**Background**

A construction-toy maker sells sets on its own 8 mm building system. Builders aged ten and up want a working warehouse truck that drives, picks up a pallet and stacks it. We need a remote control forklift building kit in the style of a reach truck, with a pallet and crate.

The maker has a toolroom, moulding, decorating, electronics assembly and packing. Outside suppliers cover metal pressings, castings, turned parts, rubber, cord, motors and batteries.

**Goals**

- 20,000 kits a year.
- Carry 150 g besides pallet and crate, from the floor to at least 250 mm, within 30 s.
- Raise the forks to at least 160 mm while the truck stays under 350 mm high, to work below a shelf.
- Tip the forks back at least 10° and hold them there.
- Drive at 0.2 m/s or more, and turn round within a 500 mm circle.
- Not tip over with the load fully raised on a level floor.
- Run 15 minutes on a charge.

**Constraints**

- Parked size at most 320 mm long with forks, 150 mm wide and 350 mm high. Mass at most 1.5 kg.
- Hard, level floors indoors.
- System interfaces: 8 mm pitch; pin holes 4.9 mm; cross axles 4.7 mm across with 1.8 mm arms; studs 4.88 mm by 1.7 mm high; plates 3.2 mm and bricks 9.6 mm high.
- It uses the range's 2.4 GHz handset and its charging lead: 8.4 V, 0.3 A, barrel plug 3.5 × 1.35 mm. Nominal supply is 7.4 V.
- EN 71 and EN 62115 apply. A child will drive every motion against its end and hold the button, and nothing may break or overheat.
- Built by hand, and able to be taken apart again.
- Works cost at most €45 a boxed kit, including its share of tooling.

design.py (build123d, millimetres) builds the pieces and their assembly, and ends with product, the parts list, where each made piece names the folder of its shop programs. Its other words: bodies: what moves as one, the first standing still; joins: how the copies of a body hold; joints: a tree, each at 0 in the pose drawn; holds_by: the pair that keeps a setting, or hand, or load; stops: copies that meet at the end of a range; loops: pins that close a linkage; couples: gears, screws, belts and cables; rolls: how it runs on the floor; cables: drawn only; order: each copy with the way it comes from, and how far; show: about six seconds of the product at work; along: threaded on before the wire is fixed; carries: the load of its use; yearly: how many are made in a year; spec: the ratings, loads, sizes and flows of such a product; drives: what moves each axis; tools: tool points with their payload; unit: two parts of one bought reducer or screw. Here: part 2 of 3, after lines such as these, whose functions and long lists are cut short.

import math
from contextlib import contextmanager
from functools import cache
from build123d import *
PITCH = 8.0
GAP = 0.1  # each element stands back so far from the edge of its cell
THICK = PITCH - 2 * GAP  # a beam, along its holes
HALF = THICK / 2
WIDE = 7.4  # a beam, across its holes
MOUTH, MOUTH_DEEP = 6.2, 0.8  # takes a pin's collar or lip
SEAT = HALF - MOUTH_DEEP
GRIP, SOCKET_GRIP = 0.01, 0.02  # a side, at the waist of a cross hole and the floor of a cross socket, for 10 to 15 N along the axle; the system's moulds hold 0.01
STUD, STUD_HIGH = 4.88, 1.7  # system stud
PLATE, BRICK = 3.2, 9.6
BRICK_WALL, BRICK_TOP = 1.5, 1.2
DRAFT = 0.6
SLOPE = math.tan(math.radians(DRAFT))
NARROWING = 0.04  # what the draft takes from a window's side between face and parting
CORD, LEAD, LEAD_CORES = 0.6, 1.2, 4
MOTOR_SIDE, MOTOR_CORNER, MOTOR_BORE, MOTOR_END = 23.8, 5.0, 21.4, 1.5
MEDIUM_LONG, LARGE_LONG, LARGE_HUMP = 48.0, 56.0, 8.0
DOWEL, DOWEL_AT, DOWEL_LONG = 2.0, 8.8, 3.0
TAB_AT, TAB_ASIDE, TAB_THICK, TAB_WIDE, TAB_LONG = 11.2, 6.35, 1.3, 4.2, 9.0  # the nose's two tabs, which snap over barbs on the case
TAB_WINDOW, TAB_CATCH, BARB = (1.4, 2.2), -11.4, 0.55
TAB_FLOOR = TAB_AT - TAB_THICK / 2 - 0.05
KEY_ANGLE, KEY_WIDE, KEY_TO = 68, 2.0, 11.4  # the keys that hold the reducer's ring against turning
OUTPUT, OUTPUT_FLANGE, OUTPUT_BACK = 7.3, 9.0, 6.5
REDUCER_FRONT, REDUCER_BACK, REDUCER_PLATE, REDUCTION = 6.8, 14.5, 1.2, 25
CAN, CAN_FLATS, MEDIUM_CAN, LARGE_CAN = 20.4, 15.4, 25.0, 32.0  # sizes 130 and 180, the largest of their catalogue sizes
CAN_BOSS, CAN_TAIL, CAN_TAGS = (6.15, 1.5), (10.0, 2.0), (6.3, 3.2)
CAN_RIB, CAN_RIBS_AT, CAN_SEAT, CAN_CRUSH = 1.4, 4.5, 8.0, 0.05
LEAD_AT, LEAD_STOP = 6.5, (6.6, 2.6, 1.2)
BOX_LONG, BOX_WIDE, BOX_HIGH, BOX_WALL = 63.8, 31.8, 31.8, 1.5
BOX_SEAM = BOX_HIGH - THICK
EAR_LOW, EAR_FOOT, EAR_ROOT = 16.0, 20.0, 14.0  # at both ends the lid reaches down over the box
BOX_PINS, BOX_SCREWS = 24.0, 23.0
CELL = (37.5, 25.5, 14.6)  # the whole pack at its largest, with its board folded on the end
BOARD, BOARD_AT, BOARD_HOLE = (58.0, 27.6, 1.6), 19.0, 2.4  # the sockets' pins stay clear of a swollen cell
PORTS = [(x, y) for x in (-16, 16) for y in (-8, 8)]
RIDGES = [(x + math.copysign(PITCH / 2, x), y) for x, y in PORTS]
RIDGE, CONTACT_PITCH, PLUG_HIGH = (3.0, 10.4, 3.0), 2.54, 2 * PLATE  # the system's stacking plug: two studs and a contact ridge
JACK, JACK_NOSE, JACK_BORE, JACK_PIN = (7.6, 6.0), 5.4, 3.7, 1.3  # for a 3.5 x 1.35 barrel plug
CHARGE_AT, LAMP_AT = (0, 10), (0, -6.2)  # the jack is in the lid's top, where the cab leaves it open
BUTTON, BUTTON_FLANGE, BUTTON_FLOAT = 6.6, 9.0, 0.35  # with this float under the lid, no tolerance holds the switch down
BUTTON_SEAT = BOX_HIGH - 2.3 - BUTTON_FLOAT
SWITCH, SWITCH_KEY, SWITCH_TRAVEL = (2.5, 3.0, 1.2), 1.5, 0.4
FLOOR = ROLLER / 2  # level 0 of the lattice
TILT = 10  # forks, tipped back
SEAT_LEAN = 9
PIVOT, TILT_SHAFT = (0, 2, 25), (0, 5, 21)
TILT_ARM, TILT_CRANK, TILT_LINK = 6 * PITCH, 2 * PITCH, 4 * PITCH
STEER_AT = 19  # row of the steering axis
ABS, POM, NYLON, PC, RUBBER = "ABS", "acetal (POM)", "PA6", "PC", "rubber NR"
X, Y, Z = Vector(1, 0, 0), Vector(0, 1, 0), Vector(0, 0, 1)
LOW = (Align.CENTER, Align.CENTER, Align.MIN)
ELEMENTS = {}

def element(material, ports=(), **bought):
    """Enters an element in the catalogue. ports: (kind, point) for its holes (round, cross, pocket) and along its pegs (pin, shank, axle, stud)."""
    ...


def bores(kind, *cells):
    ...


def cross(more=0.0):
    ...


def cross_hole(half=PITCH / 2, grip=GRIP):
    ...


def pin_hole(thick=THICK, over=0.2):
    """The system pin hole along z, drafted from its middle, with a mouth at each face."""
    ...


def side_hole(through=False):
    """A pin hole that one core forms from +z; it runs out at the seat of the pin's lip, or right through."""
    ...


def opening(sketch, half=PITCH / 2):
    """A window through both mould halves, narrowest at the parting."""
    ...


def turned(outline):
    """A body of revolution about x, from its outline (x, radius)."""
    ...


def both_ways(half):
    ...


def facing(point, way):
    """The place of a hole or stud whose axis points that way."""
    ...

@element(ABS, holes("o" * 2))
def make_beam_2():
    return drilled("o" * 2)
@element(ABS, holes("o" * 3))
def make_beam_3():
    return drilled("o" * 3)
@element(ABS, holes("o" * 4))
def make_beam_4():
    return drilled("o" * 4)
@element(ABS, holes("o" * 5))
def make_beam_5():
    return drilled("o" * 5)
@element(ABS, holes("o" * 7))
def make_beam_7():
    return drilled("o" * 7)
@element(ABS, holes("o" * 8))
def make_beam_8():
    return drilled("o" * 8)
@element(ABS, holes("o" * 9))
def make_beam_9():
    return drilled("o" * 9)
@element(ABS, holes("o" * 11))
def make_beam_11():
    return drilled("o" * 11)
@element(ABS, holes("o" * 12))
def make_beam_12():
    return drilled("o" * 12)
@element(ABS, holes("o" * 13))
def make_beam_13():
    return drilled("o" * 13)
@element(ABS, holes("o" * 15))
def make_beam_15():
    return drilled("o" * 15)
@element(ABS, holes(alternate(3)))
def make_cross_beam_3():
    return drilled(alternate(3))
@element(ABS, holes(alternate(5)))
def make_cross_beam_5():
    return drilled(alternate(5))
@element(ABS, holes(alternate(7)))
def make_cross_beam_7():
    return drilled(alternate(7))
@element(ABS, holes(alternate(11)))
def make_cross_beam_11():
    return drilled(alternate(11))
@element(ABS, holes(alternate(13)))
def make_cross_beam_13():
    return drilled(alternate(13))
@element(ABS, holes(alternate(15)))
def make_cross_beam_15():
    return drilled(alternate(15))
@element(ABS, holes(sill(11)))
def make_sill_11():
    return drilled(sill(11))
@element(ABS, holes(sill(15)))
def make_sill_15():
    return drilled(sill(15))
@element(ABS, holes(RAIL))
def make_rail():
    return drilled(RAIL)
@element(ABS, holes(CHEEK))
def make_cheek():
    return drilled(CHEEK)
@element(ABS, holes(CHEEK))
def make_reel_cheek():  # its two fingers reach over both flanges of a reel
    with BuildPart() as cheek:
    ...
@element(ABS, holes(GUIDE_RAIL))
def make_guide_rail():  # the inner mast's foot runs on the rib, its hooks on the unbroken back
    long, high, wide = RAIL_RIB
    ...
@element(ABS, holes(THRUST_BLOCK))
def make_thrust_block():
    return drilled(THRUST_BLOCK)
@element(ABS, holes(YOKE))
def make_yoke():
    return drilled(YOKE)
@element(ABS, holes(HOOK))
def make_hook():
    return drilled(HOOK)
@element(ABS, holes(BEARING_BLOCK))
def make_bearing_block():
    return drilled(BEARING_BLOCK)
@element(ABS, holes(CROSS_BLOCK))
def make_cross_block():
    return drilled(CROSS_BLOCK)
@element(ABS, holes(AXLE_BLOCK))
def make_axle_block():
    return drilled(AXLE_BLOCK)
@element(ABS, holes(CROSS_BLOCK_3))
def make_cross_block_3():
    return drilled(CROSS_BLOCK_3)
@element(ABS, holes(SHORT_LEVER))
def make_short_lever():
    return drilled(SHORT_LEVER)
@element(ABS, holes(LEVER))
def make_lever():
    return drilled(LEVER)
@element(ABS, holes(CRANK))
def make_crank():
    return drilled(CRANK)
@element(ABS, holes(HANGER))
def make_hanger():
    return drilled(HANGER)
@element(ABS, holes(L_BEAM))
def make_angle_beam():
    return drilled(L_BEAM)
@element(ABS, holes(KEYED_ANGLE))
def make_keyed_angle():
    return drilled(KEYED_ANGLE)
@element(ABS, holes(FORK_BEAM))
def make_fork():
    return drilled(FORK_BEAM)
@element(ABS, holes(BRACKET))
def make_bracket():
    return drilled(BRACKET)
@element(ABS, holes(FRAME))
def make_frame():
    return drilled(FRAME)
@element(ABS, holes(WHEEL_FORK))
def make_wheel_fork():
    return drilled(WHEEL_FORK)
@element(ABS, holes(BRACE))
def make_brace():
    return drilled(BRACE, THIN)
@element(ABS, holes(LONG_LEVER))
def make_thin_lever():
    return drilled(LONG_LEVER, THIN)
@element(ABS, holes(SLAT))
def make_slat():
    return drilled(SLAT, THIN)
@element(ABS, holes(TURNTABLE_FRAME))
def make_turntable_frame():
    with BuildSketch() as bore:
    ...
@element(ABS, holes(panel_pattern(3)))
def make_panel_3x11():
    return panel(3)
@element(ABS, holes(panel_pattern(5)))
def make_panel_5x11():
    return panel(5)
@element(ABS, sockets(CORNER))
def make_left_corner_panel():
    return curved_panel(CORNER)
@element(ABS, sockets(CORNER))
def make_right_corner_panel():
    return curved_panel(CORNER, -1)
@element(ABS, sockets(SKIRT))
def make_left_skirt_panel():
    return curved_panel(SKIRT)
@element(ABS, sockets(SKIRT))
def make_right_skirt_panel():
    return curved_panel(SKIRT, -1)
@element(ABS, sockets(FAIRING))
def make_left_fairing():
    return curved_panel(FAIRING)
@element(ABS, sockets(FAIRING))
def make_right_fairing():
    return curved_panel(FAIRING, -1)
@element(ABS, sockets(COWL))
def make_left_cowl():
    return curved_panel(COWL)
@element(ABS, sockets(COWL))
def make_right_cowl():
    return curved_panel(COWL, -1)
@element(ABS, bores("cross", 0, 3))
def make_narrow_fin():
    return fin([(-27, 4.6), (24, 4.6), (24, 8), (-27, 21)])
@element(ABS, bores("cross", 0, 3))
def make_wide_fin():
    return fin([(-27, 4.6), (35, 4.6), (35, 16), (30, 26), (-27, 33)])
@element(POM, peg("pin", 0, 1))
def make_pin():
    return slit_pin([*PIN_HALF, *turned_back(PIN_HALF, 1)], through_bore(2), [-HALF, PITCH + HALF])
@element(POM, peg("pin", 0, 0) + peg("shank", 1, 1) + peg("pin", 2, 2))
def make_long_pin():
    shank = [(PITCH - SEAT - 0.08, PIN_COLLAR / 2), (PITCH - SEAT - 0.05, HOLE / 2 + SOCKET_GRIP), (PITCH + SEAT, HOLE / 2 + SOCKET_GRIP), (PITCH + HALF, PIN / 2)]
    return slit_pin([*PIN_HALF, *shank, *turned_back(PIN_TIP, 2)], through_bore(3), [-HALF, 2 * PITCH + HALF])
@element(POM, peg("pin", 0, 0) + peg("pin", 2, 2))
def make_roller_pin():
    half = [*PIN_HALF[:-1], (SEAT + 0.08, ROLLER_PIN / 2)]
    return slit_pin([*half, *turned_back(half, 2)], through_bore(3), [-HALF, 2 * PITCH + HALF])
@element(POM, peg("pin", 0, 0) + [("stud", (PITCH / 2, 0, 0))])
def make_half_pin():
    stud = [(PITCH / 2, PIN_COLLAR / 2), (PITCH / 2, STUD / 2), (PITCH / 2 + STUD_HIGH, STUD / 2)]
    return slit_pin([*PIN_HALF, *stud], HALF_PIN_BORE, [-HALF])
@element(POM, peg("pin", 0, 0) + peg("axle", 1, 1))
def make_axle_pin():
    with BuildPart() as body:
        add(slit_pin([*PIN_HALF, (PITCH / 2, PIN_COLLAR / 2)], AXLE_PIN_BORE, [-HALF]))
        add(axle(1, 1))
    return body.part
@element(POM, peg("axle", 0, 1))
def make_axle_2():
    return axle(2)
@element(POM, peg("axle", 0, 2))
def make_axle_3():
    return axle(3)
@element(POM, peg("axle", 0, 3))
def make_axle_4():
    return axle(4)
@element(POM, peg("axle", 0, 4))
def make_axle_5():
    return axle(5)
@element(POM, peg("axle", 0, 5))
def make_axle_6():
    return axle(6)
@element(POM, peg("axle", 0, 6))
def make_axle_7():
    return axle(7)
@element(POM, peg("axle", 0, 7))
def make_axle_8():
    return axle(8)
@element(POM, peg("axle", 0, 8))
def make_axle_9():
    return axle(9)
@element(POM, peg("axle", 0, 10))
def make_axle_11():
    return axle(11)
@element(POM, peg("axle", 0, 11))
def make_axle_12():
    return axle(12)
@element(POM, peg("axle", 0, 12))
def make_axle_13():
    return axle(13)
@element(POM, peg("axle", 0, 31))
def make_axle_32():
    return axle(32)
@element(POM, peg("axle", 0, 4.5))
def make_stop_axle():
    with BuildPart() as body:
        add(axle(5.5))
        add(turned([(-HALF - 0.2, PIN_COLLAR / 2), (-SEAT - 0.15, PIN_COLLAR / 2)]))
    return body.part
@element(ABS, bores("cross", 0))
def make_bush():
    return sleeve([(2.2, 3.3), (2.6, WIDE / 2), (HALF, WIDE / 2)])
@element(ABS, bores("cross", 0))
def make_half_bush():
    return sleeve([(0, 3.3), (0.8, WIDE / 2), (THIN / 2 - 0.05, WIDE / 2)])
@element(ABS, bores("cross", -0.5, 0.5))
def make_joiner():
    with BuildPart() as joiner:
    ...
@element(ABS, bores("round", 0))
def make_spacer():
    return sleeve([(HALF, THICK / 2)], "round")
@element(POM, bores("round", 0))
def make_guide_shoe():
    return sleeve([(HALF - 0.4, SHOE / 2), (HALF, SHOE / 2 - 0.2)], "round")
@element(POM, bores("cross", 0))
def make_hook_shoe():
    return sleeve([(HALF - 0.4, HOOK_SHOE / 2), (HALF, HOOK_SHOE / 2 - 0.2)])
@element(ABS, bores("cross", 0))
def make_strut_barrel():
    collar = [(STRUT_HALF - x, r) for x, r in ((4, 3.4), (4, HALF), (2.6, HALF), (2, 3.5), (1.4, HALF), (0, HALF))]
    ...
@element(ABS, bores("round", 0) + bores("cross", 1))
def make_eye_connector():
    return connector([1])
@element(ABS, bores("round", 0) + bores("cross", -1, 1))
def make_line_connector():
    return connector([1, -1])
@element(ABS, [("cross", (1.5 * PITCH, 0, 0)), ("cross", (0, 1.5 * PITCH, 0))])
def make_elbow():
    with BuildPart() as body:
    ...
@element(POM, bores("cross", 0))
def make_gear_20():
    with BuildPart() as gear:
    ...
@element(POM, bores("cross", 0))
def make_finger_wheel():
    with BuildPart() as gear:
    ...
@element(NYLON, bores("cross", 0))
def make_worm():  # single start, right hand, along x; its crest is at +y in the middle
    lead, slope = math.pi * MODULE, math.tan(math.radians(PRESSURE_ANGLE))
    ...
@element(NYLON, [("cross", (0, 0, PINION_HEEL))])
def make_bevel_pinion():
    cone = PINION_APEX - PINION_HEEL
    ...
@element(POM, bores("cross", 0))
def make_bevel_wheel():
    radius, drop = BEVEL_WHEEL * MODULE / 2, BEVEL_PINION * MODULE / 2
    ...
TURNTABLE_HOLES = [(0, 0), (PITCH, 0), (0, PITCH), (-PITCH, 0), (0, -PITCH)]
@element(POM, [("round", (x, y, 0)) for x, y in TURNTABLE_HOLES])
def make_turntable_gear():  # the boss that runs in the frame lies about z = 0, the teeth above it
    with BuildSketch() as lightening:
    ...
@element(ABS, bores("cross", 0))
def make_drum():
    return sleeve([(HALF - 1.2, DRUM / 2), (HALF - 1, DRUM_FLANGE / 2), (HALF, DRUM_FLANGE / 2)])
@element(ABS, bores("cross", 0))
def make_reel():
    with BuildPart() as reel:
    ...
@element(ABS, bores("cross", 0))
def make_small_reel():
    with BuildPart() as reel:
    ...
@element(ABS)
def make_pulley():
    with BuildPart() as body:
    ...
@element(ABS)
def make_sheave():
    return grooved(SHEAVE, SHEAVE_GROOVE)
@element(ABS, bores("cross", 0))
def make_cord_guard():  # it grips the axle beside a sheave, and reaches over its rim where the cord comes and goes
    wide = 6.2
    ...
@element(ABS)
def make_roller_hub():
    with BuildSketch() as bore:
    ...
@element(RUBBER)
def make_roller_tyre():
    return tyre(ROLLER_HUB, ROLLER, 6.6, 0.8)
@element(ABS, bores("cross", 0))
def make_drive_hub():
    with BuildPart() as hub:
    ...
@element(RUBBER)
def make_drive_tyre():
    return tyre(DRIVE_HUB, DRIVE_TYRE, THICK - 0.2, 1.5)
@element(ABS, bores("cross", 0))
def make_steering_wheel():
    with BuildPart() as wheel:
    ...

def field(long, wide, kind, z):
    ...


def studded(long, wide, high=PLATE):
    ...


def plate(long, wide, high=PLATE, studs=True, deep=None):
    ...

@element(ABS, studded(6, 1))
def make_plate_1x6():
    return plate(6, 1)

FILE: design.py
@element(ABS, studded(12, 2))
def make_plate_2x12():
    return plate(12, 2)


@element(ABS, studded(4, 4))
def make_plate_4x4():
    return plate(4, 4)


@element(ABS, studded(6, 4))
def make_plate_4x6():
    return plate(6, 4)


@element(ABS, field(4, 1, "pocket", 0))
def make_tile_1x4():
    return plate(4, 1, studs=False)


@element(ABS, field(6, 1, "pocket", 0))
def make_tile_1x6():
    return plate(6, 1, studs=False)


@element(ABS, field(8, 1, "pocket", 0))
def make_tile_1x8():
    return plate(8, 1, studs=False)


@element(ABS, field(4, 2, "pocket", 0))
def make_tile_2x4():
    return plate(4, 2, studs=False)


RUNNER_HOLES = [((a + 0.5) * PITCH, 0, 5.7) for a in range(5)]


@element(ABS, studded(6, 1, BRICK))
def make_holed_brick():
    with BuildPart() as body:
        add(plate(6, 1, BRICK, deep=PLATE - BRICK_TOP))
        add([pin_hole().moved(facing(point, Y)) for point in RUNNER_HOLES], mode=Mode.SUBTRACT)
    return body.part


WALL_BRICK = 5 * PLATE
WALL_STUDS = [(a * PITCH, -PITCH / 2, (b + 0.5) * PITCH) for a in range(2) for b in range(2)]
LENS, LENS_AT = 5.6, (0, -HALF + 0.45, BRICK / 2)
LIGHT_WINDOW, LIGHT_WINDOW_AT = (6.0, 4.4), (0, HALF - BRICK_WALL - 0.3, 5.2)


@element(ABS, studded(2, 1, WALL_BRICK) + [("stud", point) for point in WALL_STUDS])
def make_wall_brick():
    with BuildPart() as body:
        add(plate(2, 1, WALL_BRICK))
        with Locations([facing((x, y + 0.5, z), -Y) for x, y, z in WALL_STUDS]):
            Cylinder(STUD / 2, STUD_HIGH + 0.5, align=LOW)
    return body.part


@element(ABS, field(1, 1, "pocket", 0))
def make_work_light():
    with BuildPart() as body:
        add(plate(1, 1, BRICK, studs=False))
        with Locations(facing(LENS_AT, -Y)):
            Cylinder(LENS / 2, 1, align=LOW, mode=Mode.SUBTRACT)
        with Locations(facing(LIGHT_WINDOW_AT, Y)):
            Box(*LIGHT_WINDOW, 2 * BRICK_WALL, align=LOW, mode=Mode.SUBTRACT)
    return body.part


@element(PC, studded(1, 1))
def make_lamp():
    with BuildPart() as lens:
        Cone(HALF, HALF - 0.1, PLATE, align=LOW)
        Cylinder(STUD / 2, PLATE + STUD_HIGH, align=LOW)
        Cylinder(STUD / 2 - 0.02, PLATE - BRICK_TOP, align=LOW, mode=Mode.SUBTRACT)
        with Locations((0, 0, PLATE)):
            Cylinder(1.3, STUD_HIGH, align=LOW, mode=Mode.SUBTRACT)
    return lens.part


PAD_HIGH = 7.0


@element(ABS, field(3, 2, "pocket", 0))
def make_seat_pad():
    with BuildPart() as pad:
        add(plate(3, 2, PAD_HIGH, studs=False, deep=PLATE))
        with BuildSketch(Plane.YZ.offset(-PITCH)):
            with BuildLine():
                ThreePointArc((-4, PAD_HIGH - 0.2), (4, PAD_HIGH - 0.6), (12, 4.3))
                Polyline((12, 4.3), (12, 8), (-4, 8), (-4, PAD_HIGH - 0.2))
            make_face()
        extrude(amount=4 * PITCH, mode=Mode.SUBTRACT)
    return pad.part


# ---------------------------------------------------------------- motors; the output points to +z and its cell is at the origin
MOTOR_PINS = TURNTABLE_HOLES[1:]


def motor_outline():
    with BuildSketch() as outline:
        RectangleRounded(MOTOR_SIDE, MOTOR_SIDE, MOTOR_CORNER)
    return outline.sketch


def side_cut(start, wide, low, high):
    """What a slide forms from x = start outward."""
    with BuildPart() as cut:
        with Locations((start, TAB_ASIDE, low)):
            Box(MOTOR_SIDE, wide, high - low, align=(Align.MIN, Align.CENTER, Align.MIN))
    return cut.part


def tab_window():
    return side_cut(TAB_FLOOR, TAB_WINDOW[0], TAB_CATCH, TAB_CATCH + TAB_WINDOW[1])


def tab_recess():
    return side_cut(TAB_FLOOR, TAB_WIDE + 0.2, -HALF - TAB_LONG - 0.2, -HALF)


def ring_keys(wide, to):
    with BuildSketch() as keys:
        with PolarLocations(to - 1, 2, start_angle=KEY_ANGLE):
            Rectangle(2, wide)
    return keys.sketch


@element(ABS, [("round", (x, y, 0)) for x, y in MOTOR_PINS])
def make_motor_nose():
    with BuildSketch() as bearing:
        Circle(OUTPUT / 2 + 0.1 + NARROWING)
    with BuildSketch() as lightening:
        Circle(2.1)
    with BuildPart() as nose:
        extrude(motor_outline(), amount=HALF, both=True, taper=DRAFT)
        add(opening(bearing.sketch), mode=Mode.SUBTRACT)
        with Locations(MOTOR_PINS):
            add(pin_hole(), mode=Mode.SUBTRACT)
        with BuildSketch(Plane.XY.offset(HALF)):  # the mouths run out at the sides, where their wall would not fill
            with PolarLocations(MOTOR_SIDE / 2, 4):
                Rectangle(4, 3)
        notches = extrude(amount=-MOUTH_DEEP, taper=DRAFT, mode=Mode.SUBTRACT)
        mirror(notches, about=Plane.XY, mode=Mode.SUBTRACT)
        with PolarLocations(8.4, 4, start_angle=45):
            add(opening(lightening.sketch), mode=Mode.SUBTRACT)
        with Locations((0, 0, -HALF - DOWEL_LONG)), GridLocations(2 * DOWEL_AT, 2 * DOWEL_AT, 2, 2):
            Cylinder(DOWEL / 2 - 0.04, DOWEL_LONG, align=LOW)
        with BuildSketch(Plane.XY.offset(-HALF)):
            with Locations((TAB_AT, TAB_ASIDE), (-TAB_AT, -TAB_ASIDE)):
                Rectangle(TAB_THICK, TAB_WIDE)
            add(offset(motor_outline(), -HALF * SLOPE, mode=Mode.PRIVATE), mode=Mode.INTERSECT)
        extrude(amount=-TAB_LONG, taper=DRAFT)
        with PolarLocations(0, 2):
            add(tab_window(), mode=Mode.SUBTRACT)
    return nose.part


def can_outline(less=0.0):
    with BuildSketch() as outline:
        Circle(CAN / 2 - less)
        Rectangle(CAN + 1, CAN_FLATS - 2 * less, mode=Mode.INTERSECT)
    return outline.sketch


def motor_room(long, can_long, hump=0):
    """What the core leaves in a motor case: the bore, the ring's keyways, and six ribs that grip the can's end and give it a shoulder; the reducer's ring centres its front."""
    deep = long - PITCH - MOTOR_END
    with BuildPart() as room:
        with BuildSketch(Plane.XY.offset(-HALF)):
            Circle(MOTOR_BORE / 2)
        extrude(amount=-deep, taper=DRAFT)
        with BuildSketch(Plane.XY.offset(-HALF)):
            add(ring_keys(KEY_WIDE + 0.3, KEY_TO + 0.2))
        extrude(amount=HALF - REDUCER_BACK, taper=DRAFT)
        with BuildSketch(Plane.XY.offset(-HALF - deep)):
            with PolarLocations(8.5, 2):
                Rectangle(5, CAN_RIB)
            with GridLocations(2 * CAN_RIBS_AT, 17, 2, 2):
                Rectangle(CAN_RIB, 5)
        extrude(amount=HALF + deep - REDUCER_BACK - can_long + CAN_SEAT, taper=DRAFT, mode=Mode.SUBTRACT)
        with BuildSketch(Plane.XY.offset(CAN_SEAT - REDUCER_BACK - can_long)):
            add(can_outline(CAN_CRUSH - CAN_SEAT * SLOPE))
        extrude(amount=-CAN_SEAT, taper=DRAFT)
        if hump:
            with BuildSketch(Plane.XY.offset(-HALF)):
                with Locations((0, MOTOR_SIDE / 2 + hump / 2 - 0.7)):
                    Rectangle(9, hump - 1.8)
            extrude(amount=-deep, taper=DRAFT)
        with Locations((0, 0, -HALF - DOWEL_LONG - 0.3)), GridLocations(2 * DOWEL_AT, 2 * DOWEL_AT, 2, 2):
            Cylinder(DOWEL / 2, DOWEL_LONG + 0.3, align=LOW)
    return room.part


def motor_case(long, can_long, hump=0):
    with BuildPart() as case:
        with BuildSketch(Plane.XY.offset(-HALF)):
            add(motor_outline())
            if hump:
                with Locations((0, MOTOR_SIDE / 2 + hump / 2 - 1.5)):
                    RectangleRounded(12, hump + 3, 1.5)
        extrude(amount=PITCH - long, taper=DRAFT)
        fillet(case.faces().sort_by(Axis.Z)[0].edges(), 0.8)
        add(motor_room(long, can_long, hump), mode=Mode.SUBTRACT)
        with BuildSketch(Plane.XY.offset(HALF - long)):  # the flat lead's way out, too narrow for the stop behind it
            with Locations((0, LEAD_AT)):
                SlotOverall(LEAD_CORES * LEAD + 0.4, LEAD + 0.3)
        extrude(amount=MOTOR_END + 0.5, mode=Mode.SUBTRACT)
        with PolarLocations(0, 2):
            add(tab_recess(), mode=Mode.SUBTRACT)
        with BuildSketch(Plane.XZ.offset(-TAB_ASIDE)):
            with Locations((TAB_FLOOR, TAB_CATCH + 0.15)):
                Polygon((0, 0), (BARB, 0), (BARB, 0.3), (0, TAB_WINDOW[1] - 0.3), align=None)
        barb = extrude(amount=TAB_WINDOW[0] / 2 - 0.15, both=True)
        add(barb.rotate(Axis.Z, 180))
    return case.part


@element(ABS)
def make_medium_motor_case():
    return motor_case(MEDIUM_LONG, MEDIUM_CAN)


@element(ABS)
def make_large_motor_case():
    return motor_case(LARGE_LONG, LARGE_CAN, LARGE_HUMP)


@element(POM, bores("cross", 0))
def make_motor_output():
    with BuildPart() as output:
        add(turned([(-OUTPUT_BACK, OUTPUT_FLANGE / 2), (-HALF - 0.2, OUTPUT_FLANGE / 2), (-HALF - 0.2, OUTPUT / 2), (HALF, OUTPUT / 2 - 0.08)]).rotate(Axis.Y, -90))
        with Locations((0, 0, -HALF - 0.2)):
            add(cross_hole(PITCH + 0.2), mode=Mode.SUBTRACT)
    return output.part


STAGES_BACK = REDUCER_BACK - CAN_BOSS[1] - 0.2
REDUCER = "two-stage planetary reducer 25:1, 20 mm, keyed ring"


@element(POM, bought=REDUCER, grams=2)
def make_reducer_ring():
    with BuildPart() as ring:
        with Locations((0, 0, -REDUCER_BACK)):
            Cone(*(MOTOR_BORE / 2 + 0.02 - (z - HALF) * SLOPE for z in (REDUCER_BACK, REDUCER_FRONT)), REDUCER_BACK - REDUCER_FRONT, align=LOW)
            Cylinder(CAN_BOSS[0] / 2 + 0.03, REDUCER_PLATE, align=LOW, mode=Mode.SUBTRACT)
        with Locations((0, 0, REDUCER_PLATE - REDUCER_BACK)):
            Cylinder(8.1, REDUCER_BACK, align=LOW, mode=Mode.SUBTRACT)
        with BuildSketch(Plane.XY.offset(-REDUCER_BACK)):  # the keys reach to the nose, which so holds the stack down
            add(ring_keys(KEY_WIDE, KEY_TO))
        extrude(amount=REDUCER_BACK - HALF - GAP)
    return ring.part


@element(POM, bought=REDUCER, grams=2)
def make_reducer_carrier():
    with BuildPart() as carrier:
        with Locations((0, 0, -STAGES_BACK)):
            Cylinder(8, STAGES_BACK - REDUCER_FRONT, align=LOW)
            Cylinder(2.1, 4, align=LOW, mode=Mode.SUBTRACT)
        with BuildSketch(Plane.XY.offset(-REDUCER_FRONT)):
            add(cross())
        extrude(amount=REDUCER_FRONT - HALF - 0.3)
    return carrier.part


@element(POM, bought=REDUCER, grams=0.1)
def make_reducer_sun():
    with BuildPart() as sun:
        with Locations((0, 0, -STAGES_BACK)):
            Cylinder(2, 3.5, align=LOW)
            Cylinder(0.97, 3.5, align=LOW, mode=Mode.SUBTRACT)
    return sun.part


def can(long):
    with BuildPart() as body:
        with BuildSketch(Plane.XY.offset(-REDUCER_BACK)):
            add(can_outline())
        extrude(amount=-long)
        with Locations((0, 0, -REDUCER_BACK)):
            Cylinder(CAN_BOSS[0] / 2, CAN_BOSS[1], align=LOW)
        Hole(1.05, REDUCER_BACK + long)
        with Locations((0, 0, -REDUCER_BACK - long + 2)):
            Cylinder(6.3, long - 4, align=LOW, mode=Mode.SUBTRACT)
        with Locations((0, 0, -REDUCER_BACK - long - CAN_TAIL[1])):
            Cylinder(CAN_TAIL[0] / 2, CAN_TAIL[1], align=LOW)
        with Locations((0, CAN_TAGS[1], -REDUCER_BACK - long - 1)), GridLocations(2 * CAN_TAGS[0], 0, 2, 1):
            Box(0.4, 2, 2)  # solder tags
    return body.part


def rotor(long):
    with BuildPart() as body:
        with Locations((0, 0, -REDUCER_BACK - long)):
            Cylinder(1, long + 5.2, align=LOW)
            with Locations((0, 0, 2.2)):
                Cylinder(6, long - 4.4, align=LOW)
    return body.part


@element("brass", bought="crimp ferrule for a flat lead 4.8 x 1.2", grams=0.1)
def make_lead_stop():  # it takes a pull on the lead off the tags
    with BuildPart() as stop:
        with BuildSketch():
            SlotOverall(*LEAD_STOP[:2])
            SlotOverall(LEAD_CORES * LEAD, LEAD, mode=Mode.SUBTRACT)
        extrude(amount=LEAD_STOP[2])
    return stop.part


MEDIUM_MOTOR, LARGE_MOTOR = "brushed DC motor 130, 7.4 V 5 W, 8000 rpm", "brushed DC motor 180, 7.4 V 8 W, 8000 rpm"


@element("steel", bought=MEDIUM_MOTOR, grams=11)
def make_medium_motor_stator():
    return can(MEDIUM_CAN)


@element("steel", bought=MEDIUM_MOTOR, grams=7)
def make_medium_motor_rotor():
    return rotor(MEDIUM_CAN)


@element("steel", bought=LARGE_MOTOR, grams=20)
def make_large_motor_stator():
    return can(LARGE_CAN)


@element("steel", bought=LARGE_MOTOR, grams=12)
def make_large_motor_rotor():
    return rotor(LARGE_CAN)


# ---------------------------------------------------------------- battery and receiver box; it stands on z = 0
BOX_PIN_HOLES = [((x, s * (BOX_WIDE / 2 - HALF), HALF), Y * s) for x in (-BOX_PINS, BOX_PINS) for s in (1, -1)]
LID_PIN_HOLES = [((s * (BOX_LONG / 2 - HALF), y, BOX_SEAM + HALF), X * s) for y in (-PITCH, 0, PITCH) for s in (1, -1)]
LID_STUDS = [(x - math.copysign(4, x), y + v, BOX_HIGH) for x, y in PORTS for v in (-4, 4)] + [(x, -12, BOX_HIGH) for x in (-4, 4)]
LID_SKIN = 1.1
BOARD_TOP = BOARD_AT + BOARD[2]
SCREW_SEAT = BOARD_AT - 1.6


def box_room():
    with BuildPart() as room:
        with BuildSketch(Plane.XY.offset(BOX_SEAM)):
            RectangleRounded(BOX_LONG - 2 * BOX_WALL, BOX_WIDE - 2 * BOX_WALL, 0.6)
        extrude(amount=BOX_WALL - BOX_SEAM, taper=DRAFT)
        with BuildSketch(Plane.XY.offset(BOX_WALL)):  # room for the pins' lips
            with GridLocations(2 * BOX_PINS, BOX_WIDE - 2 * (HALF + SEAT) - 1.3, 2, 2):
                Rectangle(4, 1.3)
        extrude(amount=-0.5)
    return room.part


def lid_share(upper=True):
    """All that lies over the stepped seam between box and lid, or all that lies under it."""
    half = [(EAR_ROOT, BOX_SEAM), (EAR_FOOT, EAR_LOW), (BOX_LONG, EAR_LOW), (BOX_LONG, 2 * BOX_HIGH if upper else 0)]
    with BuildPart() as share:
        with BuildSketch(Plane.XZ):
            Polygon(*both_ways(half), align=None)
        extrude(amount=BOX_LONG, both=True)
    return share.part


def screw_well():
    with BuildPart() as well:
        Cone(2.5, 2.35, SCREW_SEAT, align=LOW)
        Cylinder(1.25, BOARD_AT, align=LOW)
    return well.part


@element(ABS, [("round", point) for point, _ in BOX_PIN_HOLES])
def make_battery_box():
    with BuildPart() as box:
        with BuildSketch(Plane.XY.offset(BOX_SEAM)):
            RectangleRounded(BOX_LONG, BOX_WIDE, 1)
        extrude(amount=-BOX_SEAM, taper=DRAFT)
        add([box_room(), lid_share()], mode=Mode.SUBTRACT)
        with BuildSketch(Plane.XY.offset(1)):
            with GridLocations(2 * BOX_PINS, BOX_WIDE - 8, 2, 2):
                Rectangle(WIDE, 6)
        extrude(amount=THICK - 1.2, taper=DRAFT)
        add([side_hole().moved(facing(point, way)) for point, way in BOX_PIN_HOLES], mode=Mode.SUBTRACT)
        with GridLocations(2 * BOX_SCREWS, 0, 2, 1):
            Cone(3.6, 3.4, BOARD_AT, align=LOW)
            add(screw_well(), mode=Mode.SUBTRACT)
    return box.part


def lid_room():
    with BuildPart() as room:
        for long, top in ((BOX_LONG - 2 * BOX_WALL, BOX_SEAM), (BOX_LONG - 2 * (HALF + SEAT) + 0.3, BOX_HIGH - LID_SKIN)):
            with BuildSketch(Plane.XY.offset(EAR_LOW)):
                Rectangle(long, BOX_WIDE - 2 * BOX_WALL)
            extrude(amount=top - EAR_LOW, taper=DRAFT)
    return room.part


@element(ABS, [("stud", point) for point in LID_STUDS])
def make_battery_lid():
    with BuildPart() as lid:
        with BuildSketch(Plane.XY.offset(EAR_LOW)):
            RectangleRounded(BOX_LONG, BOX_WIDE, 1)
        extrude(amount=BOX_HIGH - EAR_LOW, taper=DRAFT)
        add([lid_room(), lid_share(upper=False)], mode=Mode.SUBTRACT)
        with BuildSketch(Plane.XY.offset(BOX_SEAM - 1.5)):  # four ribs centre it in the box
            with GridLocations(2 * PITCH, BOX_WIDE - 2 * BOX_WALL - 1.1, 2, 2):
                Rectangle(1, 1)
        extrude(amount=THICK + 1, taper=-DRAFT)
        with Locations(LID_STUDS):
            Cylinder(STUD / 2, STUD_HIGH, align=LOW)
        with Locations((0, 0, BOARD_TOP)), GridLocations(2 * BOX_SCREWS, 0, 2, 1):
            Cone(2.25, 2.38, BOX_HIGH - BOARD_TOP - 0.5, align=LOW)
            Cone(0.9, 0.8, 8, align=LOW, mode=Mode.SUBTRACT)
        add([side_hole().moved(facing(point, way)) for point, way in LID_PIN_HOLES], mode=Mode.SUBTRACT)
        with BuildSketch(Plane.XY.offset(BOX_HIGH - LID_SKIN)):
            with Locations(RIDGES):
                Rectangle(RIDGE[0] + 0.3, RIDGE[1] + 0.4)
            Rectangle(BUTTON + 0.4, BUTTON + 0.4)
            with Locations(CHARGE_AT):
                Circle(JACK_NOSE / 2 + 0.2)
            with Locations(LAMP_AT):
                Circle(1)  # over the status lamp
        extrude(amount=LID_SKIN, mode=Mode.SUBTRACT)
    return lid.part


@element(ABS)
def make_button():
    foot = BOARD_TOP + SWITCH[2] + SWITCH_TRAVEL
    with BuildPart() as button:
        with BuildSketch(Plane.XY.offset(BUTTON_SEAT)):
            Rectangle(BUTTON_FLANGE, BUTTON_FLANGE)
        extrude(amount=1.2)
        with BuildSketch(Plane.XY.offset(BUTTON_SEAT + 1.2)):
            Rectangle(BUTTON, BUTTON)
        extrude(amount=2 + BUTTON_FLOAT)
        with Locations((0, 0, foot)):
            Cone(1.0, 1.2, BUTTON_SEAT - foot, align=LOW)
    return button.part


@element("FR4")
def make_receiver_board():
    with BuildPart() as board:
        with BuildSketch():
            RectangleRounded(*BOARD[:2], 1)
            with GridLocations(2 * BOX_SCREWS, 0, 2, 1):
                Circle(BOARD_HOLE / 2, mode=Mode.SUBTRACT)
        extrude(amount=BOARD[2])
    return board.part


@element("plastic", bought="lithium polymer pack of two 702535 cells, 7.4 V 550 mAh, with balancing and protection circuit and 10k thermistor", grams=28)
def make_cell():
    with BuildPart() as cell:
        Box(*CELL, align=LOW)
        fillet(cell.edges().filter_by(Axis.X), 1.5)
    return cell.part


def contact_ridge(top):
    """It ends in four contacts, which lie in grooves over its back."""
    with BuildPart() as ridge:
        Box(*RIDGE[:2], top, align=LOW)
        chamfer(ridge.faces().sort_by(Axis.Z)[-1].edges(), 0.4)
        with Locations((0, 0, top)), GridLocations(0, CONTACT_PITCH, 1, LEAD_CORES):
            Box(2 * RIDGE[0], 1.2, 1.2, mode=Mode.SUBTRACT)
    return ridge.part


@element("plastic", bought="socket ridge for the stacking 2 x 2 plug, 4 contacts, 3 A, raised, pins at 2.54 mm", grams=0.6)
def make_port_socket():
    return contact_ridge(BOX_HIGH + RIDGE[2] - BOARD_TOP)


@element("plastic", bought="upright DC jack 3.5 x 1.35 with break contact, 12 V 2 A, pins at 2.54 mm", grams=0.6)
def make_charging_socket():
    high, deep = BOX_HIGH - BOARD_TOP, 8.0
    with BuildPart() as jack:
        Box(*JACK, high - LID_SKIN - 0.3, align=LOW)
        Cylinder(JACK_NOSE / 2, high, align=LOW)
        with Locations((0, 0, high - deep)):
            Cylinder(JACK_BORE / 2, deep, align=LOW, mode=Mode.SUBTRACT)
            Cylinder(JACK_PIN / 2, deep - 1, align=LOW)
    return jack.part


TACTILE_SWITCH = "tactile switch 3 x 2.5 x 1.6, spring return, 12 V 50 mA"


@element("plastic", bought=TACTILE_SWITCH, grams=0.05)
def make_power_switch():
    with BuildPart() as switch:
        Box(*SWITCH, align=LOW)
        with Locations((0, 0, SWITCH[2] - 2 * SWITCH_TRAVEL)):
            Cylinder(SWITCH_KEY / 2 + 0.05, 2 * SWITCH_TRAVEL, align=LOW, mode=Mode.SUBTRACT)
    return switch.part


@element("plastic", bought=TACTILE_SWITCH, grams=0.01)
def make_switch_key():
    with BuildPart() as key:
        with Locations((0, 0, SWITCH[2])):
            Cylinder(SWITCH_KEY / 2, 2 * SWITCH_TRAVEL)
    return key.part


PLUG_STUDS = [(-PITCH / 2, y, 0) for y in (-PITCH / 2, PITCH / 2)]


@element("plastic", [("pocket", point) for point in PLUG_STUDS], bought="stacking 2 x 2 plug, keyed, 4 sprung contacts, 3 A, on a flat motor lead", grams=4)
def make_motor_plug():  # the slot for the ridge lets it seat one way only; the lead leaves toward +x
    with BuildPart() as plug:
        Box(2 * PITCH - 2 * GAP, 2 * PITCH - 2 * GAP, PLUG_HIGH, align=LOW)
        with Locations(PLUG_STUDS):
            Cylinder(STUD / 2 - SOCKET_GRIP, PLATE - BRICK_TOP, align=LOW, mode=Mode.SUBTRACT)
            with Locations((0, 0, PLUG_HIGH)):
                Cylinder(STUD / 2, STUD_HIGH, align=LOW)
        with Locations((PITCH / 2, 0)):
            add(contact_ridge(PLUG_HIGH + RIDGE[2]))
            Box(RIDGE[0], RIDGE[1] + 0.4, RIDGE[2] + 0.2, align=LOW, mode=Mode.SUBTRACT)
    return plug.part


@element("steel", bought="TAPPING 2.2x9.5")
def make_box_screw():
    with BuildPart() as screw:
        add(turned([(-9.5, 0.2), (-7.74, 1.1), (0, 1.1), (0, 2.1), (1.06, 2.1), (1.83, 1.4)]).rotate(Axis.Y, -90))
    return screw.part


# ---------------------------------------------------------------- building: a cell (i, j, k) counts pitches across, back from the front rollers, and up
COPIES, KINDS, BODY_OF, JOINS, PEGS, HOLES = {}, {}, {}, [], {}, {}
BENCH = dict(body="frame", base=Location(), steps=[], points=[], modules=0)
MATES = {("pin", "round"): "snap", ("shank", "round"): "press", ("axle", "cross"): "press", ("stud", "pocket"): "press"}


def point(cell):
    return Vector(*cell) * PITCH + Z * FLOOR


def listed(vector):
    return [round(value, 4) + 0 for value in vector]


def swung(cell, axis, angle):
    return Location(point(cell)) * Location((0, 0, 0), axis, angle) * Location(-point(cell))


@contextmanager
def bench(**state):
    """Builds on in another body, or on a base that is swung out of the lattice."""
    before = {word: BENCH[word] for word in state}
    BENCH.update(state)
    yield
    BENCH.update(before)


def step(names, points, way):
    """One step of the order: these come from that way; or, if way is a list of moves, back along them."""
    entry = {"put": names}
    if BENCH["steps"]:
        turn = Location((0, 0, 0), BENCH["base"].orientation)
        *moves, last = [(turn * Location(move)).position for move in (way if isinstance(way, list) else [way])]
        travel = round(max(max(p.dot(last) for p in BENCH["points"]) - min(p.dot(last) for p in points), 0) + 3 * PITCH)
        entry.update({"path": [listed(move) for move in (*moves, last * travel)]} if moves else {"from": listed(last), "travel": travel})
    BENCH["steps"].append(entry)
    BENCH["points"] += points


@contextmanager
def module(name, way=Z):
    """What is built aside and then put on as one."""
    steps, points = [], []
    with bench(steps=steps, points=points):
        yield
    BENCH["modules"] += 1
    name = f"{name} {BENCH['modules']}"
    outer = BENCH["steps"]
    step(["@" + name], points, way)
    outer.insert(-1, {"group": name, "steps": steps})

def lay(kind, colour, cell, along, up):
    """One copy, its x along and its z up."""
    place = BENCH["base"] * Location(Plane(point(cell), x_dir=along, z_dir=up))
    piece = f"{colour} {kind}".strip().capitalize()
    KINDS[piece] = kind, colour
    COPIES.setdefault(piece, []).append(place)
    name = f"{piece}-{len(COPIES[piece])}"
    BODY_OF[name] = BENCH["body"]
    points, move = [place.position], place.wrapped.Transformation()
    for port, local in ELEMENTS[kind]["ports"]:
        points.append(Vector(Vector(local).to_pnt().Transformed(move)))
        spot = tuple(round(2 * value + 0.01) for value in points[-1])
        (PEGS if port in ("pin", "shank", "axle", "stud") else HOLES).setdefault(spot, []).append((name, port))
    return name, points


def several(kind, colour, cells, along, up, way=None):
    laid = [lay(kind, colour, cell, along, up) for cell in cells]
    step([name for name, _ in laid], [p for _, points in laid for p in points], up if way is None else way)
    return [name for name, _ in laid]


def put(kind, colour, cell, along, up, way=None):
    """It comes along its own holes unless another way is given."""
    return several(kind, colour, [cell], along, up, way)[0]


def bent(kind, colour, corner, first, second, way):
    return put(kind, colour, corner, first, first.cross(second), way)


def pins(cells, along, kind="pin", colour="black", way=None):
    """Each starts in its cell and points along."""
    return several(kind, colour, cells, along, Y if along.Z else Z, along if way is None else way)


def long_pins(cells, along, way=None, colour="blue"):
    return pins(cells, along, "long pin", colour, way)


def shoes(cells, out, kind="guide shoe"):
    """Shoes, with their gate marks up and so off the rails."""
    return several(kind, "dark grey", cells, out, Z.cross(out), out)


def rod(kind, colour, cell, along, way=None):
    """An axle from its first cell, or what is threaded on one, about its middle."""
    return pins([cell], along, kind, colour, way)[0]


def together(parts, cell, along, up):
    """The parts of one bought unit, each with its body."""
    laid = []
    for kind, body in parts:
        with bench(body=body):
            laid.append(lay(kind, "", cell, along, up))
    step([name for name, _ in laid], [laid[0][1][0]], up)
    return [name for name, _ in laid]


def join(first, second, how="press"):
    JOINS.append([first, second, how])


SIDES, HANDS = [(1, X), (-1, -X)], {1: "left", -1: "right"}
NAMED = {}  # the copies that joints, stops and drives refer to


def motor(axis, size, cell, up):
    """A motor unit whose output points up and turns the shaft of this axis."""
    shaft, rotor_body, along = f"{axis} shaft", f"{axis} rotor", -X
    tail = up.cross(along) * LEAD_AT - up * ((LARGE_LONG if size == "large" else MEDIUM_LONG) - PITCH + HALF)
    with module(f"{axis} motor", -up):
        case = put(f"{size} motor case", "light grey", cell, along, up)
        BENCH["points"].append(point(cell) - up * LARGE_LONG)
        put("lead stop", "", tuple(Vector(*cell) + (tail + up * MOTOR_END) / PITCH), along, up)
        stator, armature = together([(f"{size} motor stator", "frame"), (f"{size} motor rotor", rotor_body)], cell, along, up)
        ring, carrier, sun = together([("reducer ring", "frame"), ("reducer carrier", shaft), ("reducer sun", rotor_body)], cell, along, up)
        with bench(body=shaft):
            output = put("motor output", "orange", cell, along, up)
        nose = put("motor nose", "dark grey", cell, along, up)
    for pair in (stator, case), (ring, case), (sun, armature), (carrier, output):
        join(*pair)
    join(nose, case, "snap")
    NAMED[axis] = dict(can=LARGE_CAN if size == "large" else MEDIUM_CAN, stator=stator, rotor=armature, sun=sun, carrier=carrier, at=point(cell), up=up, tail=point(cell) + tail)


IDLERS = {}  # body: what it turns on, its middle, its axis


def idler(name, kind, colour, cell, axis, way):
    IDLERS[name] = BENCH["body"], point(cell), axis
    with bench(body=name):
        rod(kind, colour, cell, axis, way)


def cord_guard(sheave_cell, toward, across, way):
    """It stands half a cell beside its sheave."""
    put("cord guard", "black", tuple(Vector(*sheave_cell) - toward / 2), across, toward, way)


def wheel(hub, colour, tyre_kind, cell, way):
    with module("wheel", way):
        pair = put(hub, colour, cell, Y, X), put(tyre_kind, "black", cell, Y, X)
    join(*pair)
    return pair[1]


# ---------------------------------------------------------------- chassis
LIFT_REEL, LIFT_WORM, MAST_REEL, MAST_WORM = (3, 10, 6), (1, 12, 6), (-1, 14, 6), (5, 12, 6)
MAST_SPOOL, RETURN_SHEAVE, CORD_ANCHOR = (-1.25, 9, 24), (-3.25, 10, 11), (-3, 10, 27)
STEER_WORM, DRIVE_AXLE = (-3, STEER_AT, 8), (0, STEER_AT, 2)


def winches():
    """Two worm winches between two decks."""
    put("cross beam 13", "black", (-6, 11, 4), X, Y)
    for kind, i in (("reel cheek", 2), ("cheek", -2)):
        put(kind, "black", (i, 10, 4), Z, X, -Y)
    long_pins([(2, 9, 4), (-2, 9, 4)], Y, -Y, "black")
    with bench(body="lift winch"):
        NAMED["lift gear"] = put("gear 20", "tan", (1, 10, 6), Y, X, -Y)
        rod("joiner", "light grey", (-0.5, 10, 6), X, -Y)
        rod("axle 7", "light grey", (-3, 10, 6), X)
        NAMED["lift reel"] = rod("reel", "black", LIFT_REEL, X)
        rod("drum", "black", (-3, 10, 6), -X)  # the shaft's collar
    pins([(-6, 11, 4)], -Y)
    long_pins([(6, 10, 4)], Y, -Y)
    several("cross beam 15", "black", [(6, 10, 2), (-6, 10, 2)], Z, Y, -Y)
    pins([(6, 10, 2), (-6, 10, 2)], Y)
    put("beam 13", "black", (-6, 11, 2), X, Y)
    long_pins([(2, 11, 8)], -Y, Y, "black")
    pins([(-2, 10, 8)], -Y)
    put("cross beam 7", "black", (0, 11, 8), X, Y)
    long_pins([(6, 12, 8)], -Y, Y)
    put("cross beam 7", "black", (-3, 9, 4), X, Z, -Y)
    with module("winch rail", -Y):
        rod("axle 3", "light grey", (-1, 9, 8), X)
        rod("bush", "light grey", (0, 9, 8), X)
        for s, out in SIDES:
            put("eye connector", "light grey", (2 * s, 9, 8), -out, Y, out)
    for k in (4, 8):
        pins([(0, 11, k)], Y)
        put("cross beam 7", "black", (0, 12, k), X, Y)
        long_pins([(4, 13, k)], -Y, Y)
        pins([(2, 12, k)], Y)
        put("cross beam 7", "black", (0, 13, k), X, Y)
        pins([(0, 13, k), (6, 13, k)], Y)
    for axis, (i, j, k), up in (("lift", LIFT_WORM, X), ("mast", MAST_WORM, -X)):
        with bench(body=f"{axis} shaft"):
            NAMED[f"{axis} worm"] = put("worm", "light grey", (i, j, k), Z, up, Y)
            rod("axle 6", "black", (i, j, k - 2), Z)
        pins([(i, j - 1, k + 2), (i, j + 1, k + 2)], Z)
        motor(axis, "large" if axis == "mast" else "medium", (i, j, k + 3), -Z)
    for kind, i in (("reel cheek", 0), ("cheek", 6)):
        put(kind, "black", (i, 14, 4), Z, -X, Y)
    with bench(body="mast winch"):
        NAMED["mast gear"] = put("gear 20", "tan", (5, 14, 6), Y, X, Y)
        for i in (1.5, 3.5):
            rod("joiner", "light grey", (i, 14, 6), X, Y)
        rod("axle 8", "black", MAST_REEL, X)
        NAMED["mast reel"] = rod("small reel", "black", MAST_REEL, -X)


def drive_unit():
    """The steered twin wheel with its turntable."""
    j = STEER_AT
    with bench(body="turret"):
        put("wheel fork", "dark grey", (-3, j, 2), X, -Y)
    with bench(body="travel shaft"):
        NAMED["pinion"] = put("bevel pinion", "tan", (0, j, 5), X, -Z)
        rod("axle 7", "light grey", (0, j, 4), Z)
    with bench(body="drive wheels"):
        NAMED["bevel wheel"] = put("bevel wheel", "tan", (-1, j, 2), Y, X, [-X * 4, -Z])
        rod("joiner", "light grey", (0.5, j, 2), X, -Z)
        NAMED["drive tyres"] = [wheel("drive hub", "light grey", "drive tyre", (2 * s, j, 2), -Z) for s, _ in SIDES]
        rod("axle 7", "light grey", (-3, j, 2), X)
    with bench(body="turret"):
        long_pins([(2, j - 1, 6), (-2, j - 1, 6)], Y, -Y)
        for way in (Y, -Y):  # the yokes widen the fork's seat, so that four pins take the wheel's pull
            put("yoke", "dark grey", (-2, j + way.Y, 6), X, way)
        pins([(1, j, 6), (-1, j, 6), (0, j + 1, 6), (0, j - 1, 6)], Z)
    NAMED["turntable frame"] = put("turntable frame", "dark grey", (-5, j - 2, 7), X, Z)
    with bench(body="turret"):
        NAMED["turntable"] = put("turntable gear", "black", (0, j, 7), X, Z)
    with bench(body="travel shaft"):
        rod("bush", "light grey", (0, j, 9), Z)
    ends = (j - 2, j + 2)
    pins([(-5, end, 7) for end in ends], Z)
    long_pins([(-4, end, 7) for end in ends], Z)
    for k in (8, 9):  # each bearing of the worm stands on two pins, and reaches up to the deck
        several("thrust block", "black", [(-5, end, k) for end in ends], X, Y, Z)
    pins([(-5, end, 9) for end in ends], Z)
    with bench(body="steer shaft"):
        NAMED["steer worm"] = put("worm", "light grey", STEER_WORM, Y, -Z, [-X * 3, Z])
        rod("axle 6", "black", (-3, j - 3, 8), Y)
    pins([(-3, j - 2, 7), (-3, j - 2, 9)], -Y)
    motor("steer", "medium", (-3, j - 3, 8), Y)
    with module("upper deck"):
        upper_deck()


def seat():
    j = STEER_AT
    lean = swung((5, j, 16), Y, SEAT_LEAN)
    with bench(base=lean):
        put("cross beam 7", "black", (5, j, 15), Z, X)
        long_pins([(5, j, 18)], -Y)
        long_pins([(5, j, 16)], Y)
        for way in (-Y, Y):
            put("cross beam 5", "black", (5, j + way.Y, 15), Z, X, way)
            pins([(5, j + way.Y, 17 + way.Y)], way, colour="blue")
            put("beam 3", "black", (5, j + 2 * way.Y, 17), Z, way)
        pins([(5, j - 1, 19), (5, j + 1, 19), (5, j, 21)], -X, "half pin", "dark grey")
        for k in (18, 20):
            put("seat pad", "black", (4.5, j + 1, k), -Y, -X)
    for way in (-Y, Y):
        with module("seat rail", way):
            put("beam 5", "black", (1, j + 2 * way.Y, 16), X, way)
            pins([(i, j + 2 * way.Y, 16) for i in (1, 3)], -way)
            put("cross beam 3", "black", (1, j + way.Y, 16), X, -way)
            pins([(i, j + 2 * way.Y, 16) for i in (2, 4)], way)
    pins([(2, j - 1, 16), (2, j + 1, 16)], Z, "half pin", "dark grey")
    put("seat pad", "black", (3, j - 1, 16.5), Y, Z)


def upper_deck():
    """The frame that carries the travel motor and the seat."""
    j = STEER_AT
    put("frame", "light grey", (-5, j - 2, 10), X, Z)
    pins([(i, j + n, 10) for i in (1, -1) for n in (-2, 2)], -Z)
    several("beam 5", "black", [(1, j - 2, 9), (-1, j - 2, 9)], Y, -Z)
    pins([(1, j, 9), (-1, j, 9)], Z)
    motor("travel", "medium", (0, j, 10), -Z)
    with module("seat"):
        seat()
    for way in (-Y, Y):
        pins([(i, j + 2 * way.Y, 10) for i in (2, 4)], way)
        several("beam 7", "black", [(i, j + 3 * way.Y, 10) for i in (2, 4)], Z, way)


BOX_AT = (-3.5, 18, 11 - HALF / PITCH)


def in_box(x, y, z):
    """The cell of a point of the battery box, which lies along the truck with its charging socket open to the sky."""
    return BOX_AT[0] + y / PITCH, BOX_AT[1] - x / PITCH, BOX_AT[2] + z / PITCH


def battery_box():
    NAMED["box"] = box = put("battery box", "light grey", BOX_AT, -Y, Z)
    join(put("cell", "", in_box(0, 0, BOX_WALL), -Y, Z), box, "glue")  # double-sided tape
    with module("receiver"):
        board = put("receiver board", "", in_box(0, 0, BOARD_AT), -Y, Z)
        parts = several("port socket", "", [in_box(x, y, BOARD_TOP) for x, y in RIDGES], -Y, Z)
        parts.append(put("charging socket", "", in_box(*CHARGE_AT, BOARD_TOP), -Y, Z))
        NAMED["switch"] = together([("power switch", "frame"), ("switch key", "button")], in_box(0, 0, BOARD_TOP), -Y, Z)
        parts.append(NAMED["switch"][0])
    for part in parts:
        join(part, board, "solder")
    with module("lid"):
        NAMED["lid"] = put("battery lid", "white", BOX_AT, -Y, Z)
        with bench(body="button"):
            NAMED["button"] = put("button", "green", BOX_AT, -Y, Z, -Z)
    several("box screw", "", [in_box(s * BOX_SCREWS, 0, SCREW_SEAT) for s in (1, -1)], -Y, -Z)
    for x, y in PORTS:
        put("motor plug", "", in_box(x, y, BOX_HIGH), -Y * math.copysign(1, x), Z)


def motor_cover():
    put("panel 5x11", "black", (-5, 12, 17), X, Z)
    pins([(4, 12, 17)], Z)
    put("bearing block", "black", (4, 13, 18), -Y, Z)
    pins([(4, 13, 18)], X, "half pin", "light grey")


POST_TILES = [(1, 8, (2, 6)), (9, 8, (10, 15)), (17, 8, (18, 24)), (25, 8, (26, 31)), (33, 6, (33, 37))]  # first level, length, levels of its half pins


def outer_post(s, out):
    """Three panels end to end, a tiled rail before them and two rails behind."""
    i = 6 * s
    put("bearing block", "black", (i, 8, 2), -Y, Z)
    pins([(i, 6, 2), (i, 7, 2)], Z, colour="blue")
    put("panel 3x11", "black", (i, 7 - s, 3), Z, -out, Z)
    for k, spacer in ((15, "beam 3"), (27, "bearing block")):
        with module("post panel"):
            put("panel 3x11", "black", (i, 7 - s, k), Z, -out)
            long_pins([(i, 7, k), (i, 8, k)], -Z)
            put(spacer, "black", (i, 6, k - 1), Y, Z, -Z)
    pins([(i, 6, 37), (i, 8, 37)], Z)
    put("beam 4", "black", (i, 5, 38), Y, Z)
    pins([(i, 6, k) for k in (5, 7, 9, 11, 17, 21, 23, 29, 35)], -Y)
    for k, n in ((1, 7), (8, 15), (23, 15)):
        put(f"beam {n}", "black", (i, 5, k), Z, -Y)
    for k, n, studs in POST_TILES:
        pins([(i, 5, level) for level in studs], -Y, "half pin", "dark grey")
        put(f"tile 1x{n}", "black", (i, 4.5, k), Z, -Y)
    pins([(i, 6, 26)], out, "half pin", "dark grey")
    put("lamp", "amber", (6.5 * s, 6, 26), Y, out)
    pins([(i, 8, k) for k in (5, 11, 17, 19)], Y)
    pins([(i, 8, k) for k in (22, 23, 29, 30)], Y, colour="white")
    for kind, k in (("cross beam 13", 2), ("cross beam 5", 16), ("rail", 22)):
        put(kind, "black", (i, 9, k), Z, X, Y)
    pins([(i, 9, k) for k in (8, 14, 16, 20, 24, 28)], -out)
    put("guide rail", "black", (5 * s, 9, 0), Z, -X, -out)
    long_pins([(7 * s, 9, 4), (7 * s, 9, 12)], -out, out)
    pins([(5 * s, 9, 2)], -out)
    NAMED["mast rest", s] = rod("spacer", "black", (4 * s, 9, 2), -out)


BRACE_WAY = Vector(0, 3, 4).normalized()


def side_wall(s, out):
    """The post with the lattice girder behind it, which the body panels hide."""
    outer_post(s, out)
    i, o = 6 * s, 7 * s
    put("beam 9", "black", (i, 6, 1), Y, out)
    pins([(i, 11, 1), (i, 13, 1)], -out)
    long_pins([(o, 9, 1)], -out, out)
    pins([(i, 8, 1), (i, 8, 2)], out, colour="blue")
    put("axle pin", "blue", (i, 8, 4), out, BRACE_WAY, out)
    put("beam 2", "black", (o, 8, 1), Z, out)
    several("beam 15", "black", [(o, 9, 4), (o, 9, 12)], Y, out)
    pins([(o, j, k) for j in (18, 19, 23) for k in (4, 12)], -out)
    long_pins([(i, j, k) for j in (15, 21) for k in (4, 12)], out, -out, "orange")
    for kind, j, k in (("beam 15", 15, 3), ("beam 9" if s > 0 else "beam 13", 18, 4), ("beam 15", 19, 1), ("beam 15", 21, 1), ("cross beam 15", 23, 2)):
        put(kind, "black", (i, j, k), Z, -out)
    pins([(i, j, k) for j in (18, 19) for k in (5, 11)], out)
    several("beam 11", "black", [(o, 10, 5), (o, 10, 11)], Y, out)
    pins([(o, 10, 5), (o, 10, 11), (i, 15, 17)] + [(i, j, k) for j in (18, 19) for k in (7, 10)], -out)
    pins([(i, 19, 1), (i, 21, 1)], out, colour="blue")
    put("sill 11", "black", (o, 9, 1), Y, Z, out)
    put("lever", "black", (o, 20, 1), Y, out)
    pins([(i, 21, 15)], out, "axle pin", "blue")
    rod("drum", "dark grey", (o, 21, 15), out)
    if s < 0:
        pins([(i, 15, 11), (i, 21, 11), (i, 18, 16)], -out)
        with module("steering column", -out):
            bent("bracket", "black", (-5, 18, 16), Z, Y, Z)
            rod("axle 3", "black", (-5, 19, 17), Z)
            rod("bush", "dark grey", (-5, 19, 18), Z)
            put("steering wheel", "black", (-5, 19, 19), X, Z)


ROLLERS = {(side, row): (7 * s, j, 0) for side, s in (("left", 1), ("right", -1)) for row, j in (("front", 0), ("rear", 7))}


def outrigger(s, out):
    side = HANDS[s]
    put("beam 13", "black", (6 * s, 0, 0), Y, out)
    pins([(6 * s, 0, 0), (6 * s, 7, 0)], out, "roller pin", "tan")
    put("axle 3", "blue", (6 * s, 5, 0), out, BRACE_WAY, out)
    put("beam 3", "black", (7 * s, 2, 0), Y, out)
    put("crank", "black", (7 * s, 9, 0), Y, out)
    long_pins([(8 * s, j, 0) for j in (2, 4, 12)], -out, out)
    for i in (6.75, 7.25):
        put("brace", "black", (i * s, 5, 0), BRACE_WAY, out)
    for row in ("front", "rear"):
        with bench(body=f"{side} {row} roller"):
            NAMED[side, row] = wheel("roller hub", "light grey", "roller tyre", ROLLERS[side, row], out)
    put("beam 13", "black", (8 * s, 0, 0), Y, out)


# ---------------------------------------------------------------- fork frame, carriage and inner mast
def crank_angle(tilt):
    """How far the crank stands back from plumb when the forks are tipped so far; also the two pins of the link."""
    pivot, shaft = point(PIVOT), point(TILT_SHAFT)
    eye = pivot - Vector(0, math.sin(math.radians(tilt)), math.cos(math.radians(tilt))) * TILT_ARM
    reach = eye - shaft
    angle = math.atan2(reach.Y, -reach.Z) + math.acos((TILT_CRANK**2 + reach.length**2 - TILT_LINK**2) / (2 * TILT_CRANK * reach.length))
    return math.degrees(angle), shaft + Vector(0, math.sin(angle), -math.cos(angle)) * TILT_CRANK, eye


CRANK_ANGLE, CRANK_PIN, LINK_EYE = crank_angle(TILT)
TIPPED = swung(PIVOT, X, -TILT)
KNOB = (0, 3, 27)


def fork_frame():
    rod("axle 9", "black", (-4, 2, 23), X)
    rod("joiner", "black", (0, 2, 23), X)
    for s, out in SIDES:
        put("thin lever", "black", (1.25 * s, 2, 25), -Z, out)
        rod("joiner", "black", (2.5 * s, 2, 23), out)
    for i in (0, 2.5, -2.5):
        rod("joiner", "black", (i, 2, 25), X, -Y)
    for kind, i in (("half bush", 0.75), ("bush", 3)):
        pins([(i, 2, 19), (-i, 2, 19)], X, kind, "yellow", -Y)
    with module("fork tie", -Y):
        rod("axle 5", "black", (-2, 2, 15), X)
        for s, out in SIDES:
            rod("joiner", "black", (2.5 * s, 2, 15), out)
            rod("axle pin", "black", (4 * s, 2, 15), -out, out)
    for s, out in SIDES:
        with module("fork hanger", out):
            NAMED["hanger", s] = put("hanger", "black", (4 * s, 2, 15), Z, out)
            pins([(4 * s, 2, 16), (4 * s, 2, 18)], out)
            put("cross block 3", "black", (5 * s, 2, 16), Z, out)
            rod("axle 2", "light grey", (5 * s, 2, 17), -Y)
            with module("fork", -Y):
                NAMED["fork", s] = bent("fork", "white", (3 * s, 1, 15), -Y, Z, out)
                long_pins([(3 * s, 1, 16), (3 * s, 1, 18)], out, colour="black")
                put("beam 5", "white", (4 * s, 1, 15), Z, out)
                put("cross block 3", "black", (5 * s, 1, 16), Z, out)


def carriage_side(s, out):
    i = 3 * s
    put("beam 11", "black", (i, 7, 16), Z, out)
    long_pins([(i, 7, 16), (i, 7, 24)], out)
    NAMED["carriage shoe", s] = shoes([(4 * s, 7, 16), (4 * s, 7, 24)], out)[0]
    shoes([(5 * s, 7, 16), (5 * s, 7, 24)], out)
    pins([(i, 7, k) for k in (17, 21, 23, 25, 26)], -out)
    put("beam 3", "black", (2 * s, 7, 25), Z, -out)
    bent("angle beam", "black", (2 * s, 7, 21), -Y, Z, -out)
    put("beam 3", "black", (2 * s, 5, 17), Y, -out)
    pins([(2 * s, 5, 17)], out)
    with module("carriage post", out):
        put("cross beam 11", "black", (i, 5, 16), Z, Y)
        long_pins([(i, 6, 26)], -Y, Y, "black")
        put("beam 3", "black", (i, 6, 26), Z, Y)
        pins([(i, 6, 28)], Y)
        put("cross block", "black", (i, 7, 27), Z, out, Y)


def sheave_frame():
    """The carriage hangs in the bight of the lift cord, on two sheaves between two cross axles."""
    levels = (23, 25)
    rod("axle 7", "black", (-3, 5, 23), X)
    for s, out in SIDES:
        put("lever", "black", (0.5 * s, 5, 23), Z, out)
        put("cross block 3", "black", (1.5 * s, 5, 23), Z, out)
    rod("axle 7", "black", (-3, 5, 25), X)
    for s, out in SIDES:
        sheave = (1.5 * s, 6.25, 24)
        pins([(2.25 * s, 5, k) for k in levels], out, "half bush")
        rod("axle 3", "black", (1.5 * s, 5, 24), Y)
        cord_guard(sheave, Y, X, Y)
        idler(f"{HANDS[s]} carriage sheave", "sheave", "dark grey", sheave, Y, Y)
        rod("half bush", "black", (1.5 * s, 6.75, 24), Y)


def tilt_gear():
    """Gear, cranks and links, in that they hang together on the crank pin."""
    with bench(body="tilt crank", base=swung(TILT_SHAFT, X, CRANK_ANGLE)):
        rod("axle 5", "light grey", (-2, 5, 19), X)
        NAMED["cranks"] = [put("crank", "yellow", (s, 5, 21), -Z, out) for s, out in SIDES]
        NAMED["tilt gear"] = put("gear 20", "black", TILT_SHAFT, Y, X, Z)
    for s, out in SIDES:
        with bench(body=f"{HANDS[s]} link"):
            put("beam 5", "black", tuple((CRANK_PIN - Z * FLOOR) / PITCH + X * 2 * s), LINK_EYE - CRANK_PIN, out)
